**Background**
Laboratories warm samples in shaking water baths. Their plain test tubes, 10 mm across and 75 mm long, need a water bath rack that is loaded on the bench, carried to the bath and locked to its shaking tray. We expect to sell 600 a year, at a middle price for laboratory ware.

**Goals**
- Hold 48 tubes, about 10 g each when full, within 2° of upright and at least 4 mm apart, so that water reaches all round them.
- Lock to the tray and come free by hand, without tools, with at most 15 N at each hand. A hard squeeze of 50 N must not bend anything for good.
- Last 10,000 lockings.
- Stay seated at 200 strokes a minute with a 36 mm stroke, and under an upward tug of 20 N.
- Let water through freely, and drain when lifted.
- Weigh at most 0.55 kg empty.

**Constraints**
- The tray has a flat floor and two facing edges, 242 mm apart and 28 mm above that floor, with free space beyond them both above and below. Three racks stand side by side across 240 mm.
- The bath's lid leaves 120 mm above the tray floor.
- Water is 0 to 99 °C and up to 60 mm deep over the tray floor. Whatever the hands touch must stay above it.
- The rack is washed with detergent, wiped with 70% ethanol and steamed at 121 °C.
- We are a laboratory equipment firm with a general workshop for machining, sheet work, welding, finishing and assembly. Outside suppliers offer mouldings, castings, wire goods, springs, fasteners and surface treatment.

**Design reasoning**

**What the bath asks**

The tubes weigh little: 48 at 10 g make 4.7 N. Shaking is the larger matter. A 36 mm stroke at 200 a minute gives 0.018 m × (20.9 rad/s)² = 7.9 m/s². If the empty rack weighs about 0.51 kg, the loaded one is 0.99 kg and pulls sideways with 7.8 N. The hardest load comes from the hand: 50 N on whatever releases the rack.

I consider three bodies. Polypropylene is lighter than water, so the rack would float against its lock, and a mould is a lot to spread over 600 a year. Welded wire lets water through best, but a grid of 48 cells has 5 × 13 = 65 crossings, and two such decks need 130 welds. Folded stainless sheet needs few joints and bears the water, ethanol and steam, so I take 304.

**Forty-eight tubes in 80 mm**

Three racks across 240 mm leave 80 mm each. I make the rack 75 mm wide, which leaves 15 mm of play in the row. The body is 200 mm long, so there are 21 mm at each end between its wall and the tray's edge for the lock.

Six rows of eight would put the rows 12.5 mm apart, with only 2.5 mm between tubes. Three rows of sixteen are as tight the other way. Four rows of twelve, at 18.75 and 16.25 mm, leave 8.75 and 6.25 mm.

One deck would let a tube lean until it jammed, so there are two alike, with tops at 30 and 52 mm. Their holes are 10.5 mm, and 0.5 mm of play over 22 mm allows a lean of 1.3°. Each hole has a coned mouth of 11.5 mm as a lead-in. The floor carries the tubes, so the decks only guide them and can be 0.91 mm thick. Their ends turn down 10 mm to lie on the walls. The long sides have no rim, so water runs off.

Floor, end walls and two carrying lips are one folded strip. The long sides stay open for the water. Each end wall has one window of 20 × 9 mm, low behind the latch root, to rinse the lap there. Ten 6 mm drains lie between the tube rows, so each tube stands on whole metal. The tubes reach 76 mm and the lips stand at 105 mm, above both the tube mouths and the water.

**Holding on to the tray**

A hinged catch needs a pin and a coil spring, with crevices that hold bath water. A tongue cut from the wall would save a piece, but soft 304 yields at about 205 MPa, and the stroke I need puts more than that even into thinner strip. So each end gets a separate leaf of hard 301 spring strip, 0.61 mm thick, welded to the wall.

From its root the strip turns back at the bottom and climbs outward, 40° from upright, to a knee 24 mm up. Above the knee a face leans back 10°, and the tray's edge bears on it. At rest the knees stand 246 mm apart, so each catches by 1.9 mm. At edge height the face is pressed in 1.2 mm, which at about 10 N/mm gives 12 N. Its slope turns 12 × tan 10° = 2 N of that into hold-down at each end.

To free the rack, the knee must draw in more than 1.9 mm. If the face ran straight on to the top, its tip would stand only 11 mm from the wall and the knee would draw in about 1.3 mm. So the leaf turns outward again at 57 mm, and the pad's tip stands 23 mm off the wall. The full stroke then draws the knee in nearly 3 mm.

A slot 12 mm wide parts the lower leaf into two legs of 18.5 mm and takes a quarter of the stiffness out of them. Summing the bending along the strip, with h the height below the pad's tip, gives ∫h²ds/EI ≈ 315,000/133,000 = 2.4 mm/N, so the stop is reached at about 10 N. The return bend then sees 10 × 88 / (37 × 0.61²/6) = 384 MPa. I estimate about 720 MPa at the corners where the legs leave the root, against a yield of at least 965 for full-hard strip.

The wall is the stop, and this sets its thickness. In a 50 N squeeze the spring takes 10 N and the wall 40 N, about 44.5 mm above the welds of the upper deck. At 1.21 mm the stress there is 40 × 44.5 / (75 × 1.21²/6) = 97 MPa, and hot 304 yields at about 170. At 0.91 mm it would be 172 MPa and the wall could stay bent. At 1.5 mm the frame would gain about 70 g, and the rack would weigh 0.58 kg against its limit of 0.55.

The squeeze also keeps the walls whole from the lower deck up. A pair of windows just above the upper deck would leave 35 mm of width, with 40 × 38 / (35 × 1.21²/6) = 178 MPa, and a higher pair could yield hot at its corners. Between the decks the bending fades toward the lower welds, but at the top of a pair there it would still be about 40 × 44.5 × 15.5/22 / (35 × 1.21²/6) = 147 MPa, too much for the corners in hot water.

**Making 600**

Dies do not pay at this volume. Frame and shelves are turret punched and folded on a press brake. The turret also coins the 96 hole mouths of each rack, which laser cutting would leave as a second job. The frame's inside radius is about one thickness, and its windows start 5.5 mm above the bends.

The latch is laser cut and bent three times, with an inside radius of 2.5 mm, about four thicknesses, because hard strip cracks in tight bends. A 2 mm web stays across the slot just above the return bend, so that both legs fold as one. The latches are tumbled, the other pieces polished, and the welded rack passivated. Only the sheet and strip are bought in; there are no screws, rivets or pins.

Welding softens hard strip, so a single spot in each ear of the root would be the weak place. Each half gets a seam of overlapping spots instead, 3 mm wide and about 18 mm long, slanting down toward the ear to share the moment along its length.

The latches go on first, while the inside is clear: a flat electrode slides between root and ramp. Then the lower shelf slides in from the open side with 0.05 mm of play. Pins through the latch slots and 3.2 mm holes centre it, and a block 27.9 mm high, slid in on the floor, sets its height. The block stops short of the ends, to leave room for the electrodes. Four spots hold the shelf, 32 mm off the middle, where the electrodes pass beside the 49 mm leaf. The upper shelf follows in the same way, on a block of 21.1 mm that stands on the lower one, with the first block still under that so that it cannot sag. Last come dressing, passivating, and a trial in a master tray.

**Where it stands**

The model that follows does not yet have the riveted latch roots, the tabs and the other changes asked for below; they hold up its release, as does the open question of the tray.

- Tubes: met. 48 places, 1.3° of lean with the decks' holes in line and under 2° while they line up within 0.25 mm, which the welding jig must be shown to keep, and about 4.6 mm left between two tubes that lean toward each other. Only weight holds a tube down, so one lighter than about 4.5 g floats in 60 mm of water.
- Hand force: met by working, about 10 N against 15. The knees come free only in the last third of the stroke, so both pads are pressed home, for seating as well.
- 50 N squeeze: missed in part. The end walls hold, hot as well as cold, with 97 MPa against about 170, save perhaps at the upper pin hole. It lies level with the welds, and its rim could see about twice 40 × 44.5 / (71.8 × 1.21²/6) = 102 MPa. The flange behind it shares the load, but how much is not worked out. As 204 MPa is over 170, the upper hole must go, and the jig centre that deck by its edges. I also expect local yielding at the rim of the latch welds.
- 10,000 lockings: missed by working in hot water, and to be tested there once mended. The softened weld rim has almost no reserve at full stroke, by my estimate 270 MPa against 275 cold, and less when hot: falling as 304 does, 275 × 170/205 = 228 MPa, so it yields. The latch roots must be riveted under a stiff bar instead of welded, so that the strip stays hard, for the squeeze too; bar and rivets are to be worked out, and add parts and mass.
- Shaking: met lengthwise by working without water, since each spring gives up about 4 of its 12 N. In 60 mm of water the end walls also drive some 0.6 kg between them, 5 N more; that load, with the drag outside, is to be worked out and tested. Missed across the tray, where only friction holds the rack: at 0.15, the 38 N on its floor and latches give 5.7 N against 7.8. A tab at each end of the rack, on the tray's edge and standing in the latch slot, would cure that. The tray is given, so I must ask the buyer whether it may carry them.
- 20 N tug: missed by working at one lip, to be tested at both. Each knee needs about 30 N to pass the edge. With friction of 0.15, 2 × 30 × tan 18.5° plus the weight gives 25 N at both lips together. At one lip, 20 N asks about 16 N of its latch, which holds 30 × tan 18.5° = 10 N, so the face must lean back about 20° instead of 10°, and the knee's catch and stroke be worked out anew.
- Water flow and draining: provided for by the open long sides and the drains. With whole end walls and only 5 mm between racks, the flow through a full row is to be tested, as is the draining time.
- Mass: met as modelled, 0.51 kg, which leaves about 40 g for the bars, rivets, tabs and stops.
- Tray: three racks take 225 of 240 mm, met. The fit to the edges hangs on the bends: one degree at the return bend moves a knee 0.35 mm, and the pressed knee clears by only about 1 mm.
- Lid: met, 105 mm of 120.
- Hands above water: met. The pads are pressed near their tips at 89 mm, over water of 60, and the lips are higher.
- Water, detergent, ethanol and steam: met by the steels while chlorides are low. Hot tap water can crack the stressed 301, so the buyer must say what fills the bath. Bleach must be kept off, as it pits them, above all in the welded and riveted laps.
- Price: not costed; material and hours must be added up before release.

One hazard stays open: nothing stops a leaf outward, so pulling on a pad can bend it for good. Each leaf needs a stop, such as a headed stud on the wall through its slot.

design.py (build123d, millimetres) builds the pieces and their assembly, and ends with product, the parts list, where each made piece names the folder of its shop programs. Its other words: bodies: what moves as one, the first standing still; joins: how the copies of a body hold; flexible: thin and springy; stops: copies that meet at the end of a range; order: each copy with the way it comes from, and how far; show: about six seconds of the product at work; limbs: a latch, tab or flap that bends as part of its piece; carries: the load of its use; yearly: how many are made in a year; spec: the ratings, loads, sizes and flows of such a product.

FILE: design.py
"""Stainless rack for a shaking water bath: 48 tubes of 10 mm, a spring latch at each end."""
from math import cos, radians, sin, tan

from build123d import *


# Frame
WALL, WALL_R = 1.21, 1.25
LENGTH, WIDTH, HEIGHT = 200, 75, 105
LIP, LIP_R = 8, 3
WINDOW_W, WINDOW_H, WINDOW_R, WINDOW_SILL = 20, 9, 0.6, 8  # one behind each latch root; higher up the wall stays whole for the squeeze
DRAIN_D, DRAIN_RIM_D = 6, 7.3
DRAIN_COUNT, DRAIN_PITCH = 5, 34
DRAIN_ROWS, DRAIN_ROW_PITCH = 2, 39

# Shelves
SHEET, SHEET_R = 0.91, 1.0
SHELF_TOPS = [30, 52]  # for welding, each deck is clamped down on a block: 27.9 high on the floor, then 21.1 on the lower deck
SHELF_PLAY = 0.05  # to slide it in; the jig holds the floor flat, and the electrodes draw the flanges onto the walls, scatter and all
SHELF_LENGTH = LENGTH - 2 * WALL - SHELF_PLAY
FLANGE = 10
COLUMNS, ROWS = 12, 4
COLUMN_PITCH, ROW_PITCH = 16.25, WIDTH / ROWS
HOLE_D, MOUTH_D = 10.5, 11.5  # for plain test tubes of 10 x 75, with a coned lead-in for the rolled edge
PIN_D = 3.2  # a jig pin centres each flange on its wall
WELD_Y, WELD_DROP = 32, 6.5  # spot welds from the middle; welds and pin hole below the top of the shelf
DENT_D, DENT_H = 4, 0.1  # what the electrodes leave on both faces of a spot weld

# Latches
STRIP, STRIP_R = 0.61, 2.5
ROOT_W, ROOT_H, ROOT_TOP = 70, 12, 16.5
ROOT_R = 2  # corners of the ears, and where the legs leave the root
LEAF_W, PAD_R = 49, 5
SLOT_W, SLOT_Z = 12, 44  # height of the centre of its round end
TIE_W, TIE_ALONG = 2, 11  # a web up the ramp from the heel's corner stays in, so that both legs fold as one
HEEL_Z = 0.8  # clear of the bench: the welding jig centres the root and carries both its ears on ledges
RAMP_ANGLE, FACE_ANGLE, PAD_ANGLE = 40, -10, 11  # outward from upright
KNEE_Z, WAIST_Z, PAD_Z = 23, 57, 89.5
PIVOT_X, PIVOT_Z = STRIP + STRIP_R, HEEL_Z + STRIP + STRIP_R  # axis of the return bend
PRESS_ANGLE = 15  # the pad meets the wall
# Each half of the root has a seam of overlapping spot welds, high on the strip and falling toward the ear, so that its whole
# length shares the leg's moment: 270 MPa at the annealed rim with the pad at its stop. Dressed flush
SEAM_W, SEAM_ENDS = 3, [(14, 13.5), (32, 10)]  # nugget; ends as (y, z)

# The knees stand 246 apart, are set by bending, and draw in 3 each. The tray's edges bear on the faces just above them,
# with 12 N each
TRAY_SPAN, TRAY_EDGE_Z = 242, KNEE_Z + 5


def pin_places():
    """Centres of the jig holes in an end wall, as (y, z)."""
    return [(0, top - WELD_DROP) for top in SHELF_TOPS]


def weld_places():
    """Centres of the shelf welds on an end wall, as (y, z)."""
    return [(y, z) for _, z in pin_places() for y in (-WELD_Y, WELD_Y)]


def frame_path():
    """Corners of the frame's middle plane, as (x, z), from lip to lip."""
    wall, top = (LENGTH - WALL) / 2, HEIGHT - WALL / 2
    half = [(wall, WALL / 2), (wall, top), (LENGTH / 2 + LIP, top)]
    return [(-x, z) for x, z in reversed(half)] + half


def shelf_path():
    """Corners of the shelf's middle plane, as (x, z), from flange to flange."""
    end = (SHELF_LENGTH - SHEET) / 2
    return [(-end, -FLANGE), (-end, -SHEET / 2), (end, -SHEET / 2), (end, -FLANGE)]


def latch_path():
    """Corners of the latch's middle plane, as (x, z): root, heel, knee, waist, tip."""
    heel_z = PIVOT_Z - (STRIP_R + STRIP / 2) / tan(radians(RAMP_ANGLE / 2))
    path = [(STRIP / 2, ROOT_TOP), (STRIP / 2, heel_z)]
    for angle, z in ((RAMP_ANGLE, KNEE_Z), (FACE_ANGLE, WAIST_Z), (PAD_ANGLE, PAD_Z)):
        last_x, last_z = path[-1]
        path.append((last_x + (z - last_z) * tan(radians(angle)), z))
    return path


def make_frame():
    """Floor, two end walls and two lips from one strip; the origin is the middle of the underside."""
    with BuildPart() as frame:
        with BuildSketch(Plane.XZ):
            with BuildLine():
                FilletPolyline(*frame_path(), radius=WALL_R + WALL / 2)
            trace(line_width=WALL)
        extrude(amount=WIDTH / 2, both=True)
        corners = frame.edges().filter_by(Axis.Z).group_by(Axis.X)
        fillet(corners[0] + corners[-1], LIP_R)
        with BuildSketch(Plane.YZ):
            with Locations((0, WINDOW_SILL + WINDOW_H / 2)):
                RectangleRounded(WINDOW_W, WINDOW_H, WINDOW_R)
            with Locations(*pin_places()):
                Circle(PIN_D / 2)
        extrude(amount=LENGTH / 2, both=True, mode=Mode.SUBTRACT)
        for side in (-1, 1):
            with BuildSketch(Plane.YZ.offset(side * LENGTH / 2)), Locations(*weld_places()):
                Circle(DENT_D / 2)
            extrude(amount=-side * DENT_H, mode=Mode.SUBTRACT)
        # The drains lie between the rows of tubes, so every tube stands on whole metal.
        with Locations((0, 0, WALL)), GridLocations(DRAIN_PITCH, DRAIN_ROW_PITCH, DRAIN_COUNT, DRAIN_ROWS):
            CounterSinkHole(DRAIN_D / 2, DRAIN_RIM_D / 2, WALL, 90)
    return frame.part


def make_shelf():
    """Pierced deck with both ends turned down; the origin is the middle of its top face."""
    with BuildPart() as shelf:
        with BuildSketch(Plane.XZ):
            with BuildLine():
                FilletPolyline(*shelf_path(), radius=SHEET_R + SHEET / 2)
            trace(line_width=SHEET)
        extrude(amount=WIDTH / 2, both=True)
        with GridLocations(COLUMN_PITCH, ROW_PITCH, COLUMNS, ROWS):
            CounterSinkHole(HOLE_D / 2, MOUTH_D / 2, SHEET, 90)
        with BuildSketch(Plane.YZ), Locations((0, -WELD_DROP)):
            Circle(PIN_D / 2)
        extrude(amount=SHELF_LENGTH / 2, both=True, mode=Mode.SUBTRACT)
        with BuildSketch(Plane.YZ), Locations((-WELD_Y, -WELD_DROP), (WELD_Y, -WELD_DROP)):
            Circle(DENT_D / 2)
        extrude(amount=SHELF_LENGTH / 2 - SHEET + DENT_H, both=True, mode=Mode.SUBTRACT)
    return shelf.part


def make_latch():
    """Folded leaf spring; the origin lies in the wall's outer face at bench level, +x outward."""
    (heel_x, heel_z), (knee_x, _) = latch_path()[1:3]
    lean, out, up = tan(radians(FACE_ANGLE)), sin(radians(RAMP_ANGLE)), cos(radians(RAMP_ANGLE))
    ramp = Plane(origin=(heel_x + TIE_ALONG * out, 0, heel_z + TIE_ALONG * up), x_dir=(0, 1, 0), z_dir=(up, 0, -out))
    face = Plane(origin=(knee_x + (SLOT_Z - KNEE_Z) * lean, 0, SLOT_Z), x_dir=(0, 1, 0), z_dir=(1, 0, -lean))
    with BuildSketch(Plane.XZ) as section:
        with BuildLine():
            FilletPolyline(*latch_path(), radius=STRIP_R + STRIP / 2)
        trace(line_width=STRIP)
    # Root strip with an ear at each end, and two legs down to the bottom of the return bend.
    with BuildPart() as root:
        extrude(section.sketch, amount=ROOT_W, both=True)
        with BuildSketch(Plane.YZ) as outline:
            with Locations((0, ROOT_TOP - ROOT_H / 2)):
                Rectangle(ROOT_W, ROOT_H)
            with GridLocations((LEAF_W + SLOT_W) / 2, 0, 2, 1):
                Rectangle((LEAF_W - SLOT_W) / 2, ROOT_TOP)
            fillet(outline.vertices().filter_by_position(Axis.Y, 0, ROOT_TOP + 1), ROOT_R)
        extrude(amount=PIVOT_X, mode=Mode.INTERSECT)
    # Leaf from there to the pad, with the slot that parts the legs and the web across it.
    with BuildPart() as latch:
        extrude(section.sketch, amount=LEAF_W / 2, both=True)
        split(bisect_by=Plane.YZ.offset(PIVOT_X))
        fillet(latch.edges().filter_by(lambda edge: edge.length < 2 * STRIP).group_by(Axis.Z)[-1], PAD_R)
        with BuildSketch(face):
            SlotCenterPoint((0, -SLOT_Z), (0, 0), SLOT_W)
        extrude(amount=LEAF_W, both=True, mode=Mode.SUBTRACT)
        with BuildSketch(ramp):
            Rectangle(LEAF_W, TIE_W + 2 * ROOT_R)
            with GridLocations(0, TIE_W + 2 * ROOT_R, 1, 2):
                SlotOverall(SLOT_W, 2 * ROOT_R, mode=Mode.SUBTRACT)
        extrude(amount=STRIP / 2, both=True)
        add(root.part)
    return latch.part


if __name__ == "__main__":
    frame, shelf, latch = make_frame(), make_shelf(), make_latch()
    assembly = Compound(children=[
        Location((0, 0, 0)) * frame,  # Frame-1
        *[Location((0, 0, top)) * shelf for top in SHELF_TOPS],  # Shelf
        Location((-LENGTH / 2, 0, 0), (0, 0, 180)) * latch,  # Latch-1
        Location((LENGTH / 2, 0, 0)) * latch,  # Latch-2
    ])

LATCHES = [("left latch", "Latch-1", -1), ("right latch", "Latch-2", 1)]
COPIES = ["Frame-1", "Shelf-1", "Shelf-2", "Latch-1", "Latch-2"]
KNEE_X, TIP_X = latch_path()[2][0], latch_path()[-1][0]
TUBE, TRAY = "test tube 10 x 75", f"shaking tray, edges {TRAY_SPAN} apart and {TRAY_EDGE_Z} above its floor"
LIP_GRIP = [-(LENGTH + LIP) / 2, 0, HEIGHT - WALL]
FIRST_HOLE = [-COLUMN_PITCH * (COLUMNS - 1) / 2, -ROW_PITCH * (ROWS - 1) / 2, SHELF_TOPS[-1]]
TUBE_N, RACK_N = 0.1, 5.0  # weights of a full tube and of the empty rack
PAD_N, SQUEEZE_N, PULL_N = 10, 50, 20  # on a pad's tip at its stop; a hard squeeze; a pull on both lips together
KNEE_N = 30  # on a knee as it passes the tray's edge

product = {
    "name": "Stainless water bath rack, 48 x 10 mm tubes",
    "yearly": 600,
    "pieces": {
        "Frame": {"folder": "frame", "material": "stainless steel 304", "finish": "polished stainless steel"},
        "Shelf": {"folder": "shelf", "material": "stainless steel 304", "finish": "polished stainless steel"},
        "Latch": {"folder": "latch", "material": "stainless spring steel 301", "finish": "polished stainless steel", "flexible": True},
    },
    "bodies": {"rack": COPIES},
    # Resistance welds: two spots in each shelf flange; two seams in each latch root, against a flat electrode slid in behind the ramp
    "joins": [[copy, "Frame-1", "weld"] for copy in COPIES[1:]],
    "welds": {"spots": weld_places(), "seams": [[(side * y, z) for y, z in SEAM_ENDS] for side in (-1, 1)], "seam width": SEAM_W},
    "limbs": [{"name": name, "of": copy, "box": [[STRIP + 0.04, -LEAF_W / 2 - 1.5, 0], [TIP_X + 5, LEAF_W / 2 + 1.5, PAD_Z + 5]],
               "at": [side * (LENGTH / 2 + PIVOT_X), 0, PIVOT_Z], "axis": [0, -side, 0], "range": [0, PRESS_ANGLE]}
              for name, copy, side in LATCHES],
    "stops": [{"joint": name, "at": PRESS_ANGLE, "between": [name, "Frame-1"]} for name, _, _ in LATCHES],
    "order": [
        {"put": ["Frame-1"]},
        *[{"put": [copy], "from": [side, 0, 0], "travel": 30} for _, copy, side in LATCHES],
        *[{"put": [copy], "from": [0, -1, 0], "travel": WIDTH + 5} for copy in ("Shelf-1", "Shelf-2")],
    ],
    "show": [{"move": {"left latch": left * PRESS_ANGLE, "right latch": right * PRESS_ANGLE}, "seconds": 1}
             for left, right in ((1, 1), (0, 0), (1, 0), (0, 0), (0, 1), (0, 0))],
    "carries": [{"on": ["Frame-1"], "newtons": COLUMNS * ROWS * TUBE_N}],
    "spec": {
        "size": [None, WIDTH, HEIGHT], "grams": 510,
        "mates": [],  # 10 mm tubes and the bath's tray go by their makers' own sizes
        "wetted": COPIES, "meets": ["water", "ethanol", "autoclave"], "range_c": [0, 121],
        "use": "wet", "celsius": [0, 121],
        "loads": [*[{"on": "Frame-1", "newtons": PULL_N / 2, "way": [0, 0, 1], "at": [side * (LENGTH + LIP) / 2, 0, HEIGHT - WALL]} for side in (-1, 1)],
                  *[{"joint": name, "newtons": SQUEEZE_N} for name, _, _ in LATCHES],
                  *[{"on": copy, "newtons": KNEE_N, "way": [-side, 0, 0], "at": [side * (LENGTH / 2 + KNEE_X), (LEAF_W + SLOT_W) / 4, KNEE_Z]}
                    for _, copy, side in LATCHES]],
        "acts": [
            {"act": "tube into hole", "mate": TUBE, "from": SHELF_TOPS[-1], "to": 0, "at": FIRST_HOLE, "hold": "Frame-1",
             "by": ["weight"], "curve": [[SHELF_TOPS[-1], -TUBE_N], [0, -TUBE_N]], "source": "worked"},
            {"act": "lift", "mate": "bench", "from": 0, "to": HEIGHT, "grip": "Frame-1", "at": LIP_GRIP,
             "by": ["weight"], "curve": [[0, 0], [1, RACK_N], [HEIGHT, RACK_N]], "source": "worked"},
            *[{"act": f"press {name}", "joint": name, "from": 0, "to": PRESS_ANGLE, "grip": copy, "at": [side * (LENGTH / 2 + TIP_X), 0, PAD_Z - 2],
               "hold": "Frame-1", "by": [name], "curve": [[0, 0], [PRESS_ANGLE, PAD_N]], "source": "worked"} for name, copy, side in LATCHES],
            # The knees catch by 2 and come free only in the last third of the stroke, so both pads are held at their stops.
            {"act": "seat in tray, pads pressed", "mate": TRAY, "from": TRAY_EDGE_Z, "to": 0, "grip": "Frame-1", "at": LIP_GRIP,
             "by": ["weight"], "curve": [[TRAY_EDGE_Z, -RACK_N], [0, -RACK_N]], "source": "worked"},
            {"act": "tug against the latches", "mate": TRAY, "from": 0, "to": 0.5, "grip": "Frame-1", "at": LIP_GRIP,
             "by": ["weight", *[name for name, _, _ in LATCHES]], "curve": [[0, 0], [0.5, PULL_N]], "source": "worked"},
            {"act": "lift from tray, pads pressed", "mate": TRAY, "from": 0, "to": TRAY_EDGE_Z, "grip": "Frame-1", "at": LIP_GRIP,
             "by": ["weight"], "curve": [[0, 0], [1, RACK_N], [TRAY_EDGE_Z, RACK_N]], "source": "worked"},
            {"act": "tube from hole", "mate": TUBE, "from": 0, "to": SHELF_TOPS[-1], "at": FIRST_HOLE, "hold": "Frame-1",
             "by": ["weight"], "curve": [[0, TUBE_N], [SHELF_TOPS[-1], TUBE_N]], "source": "worked"},
        ],
    },
}
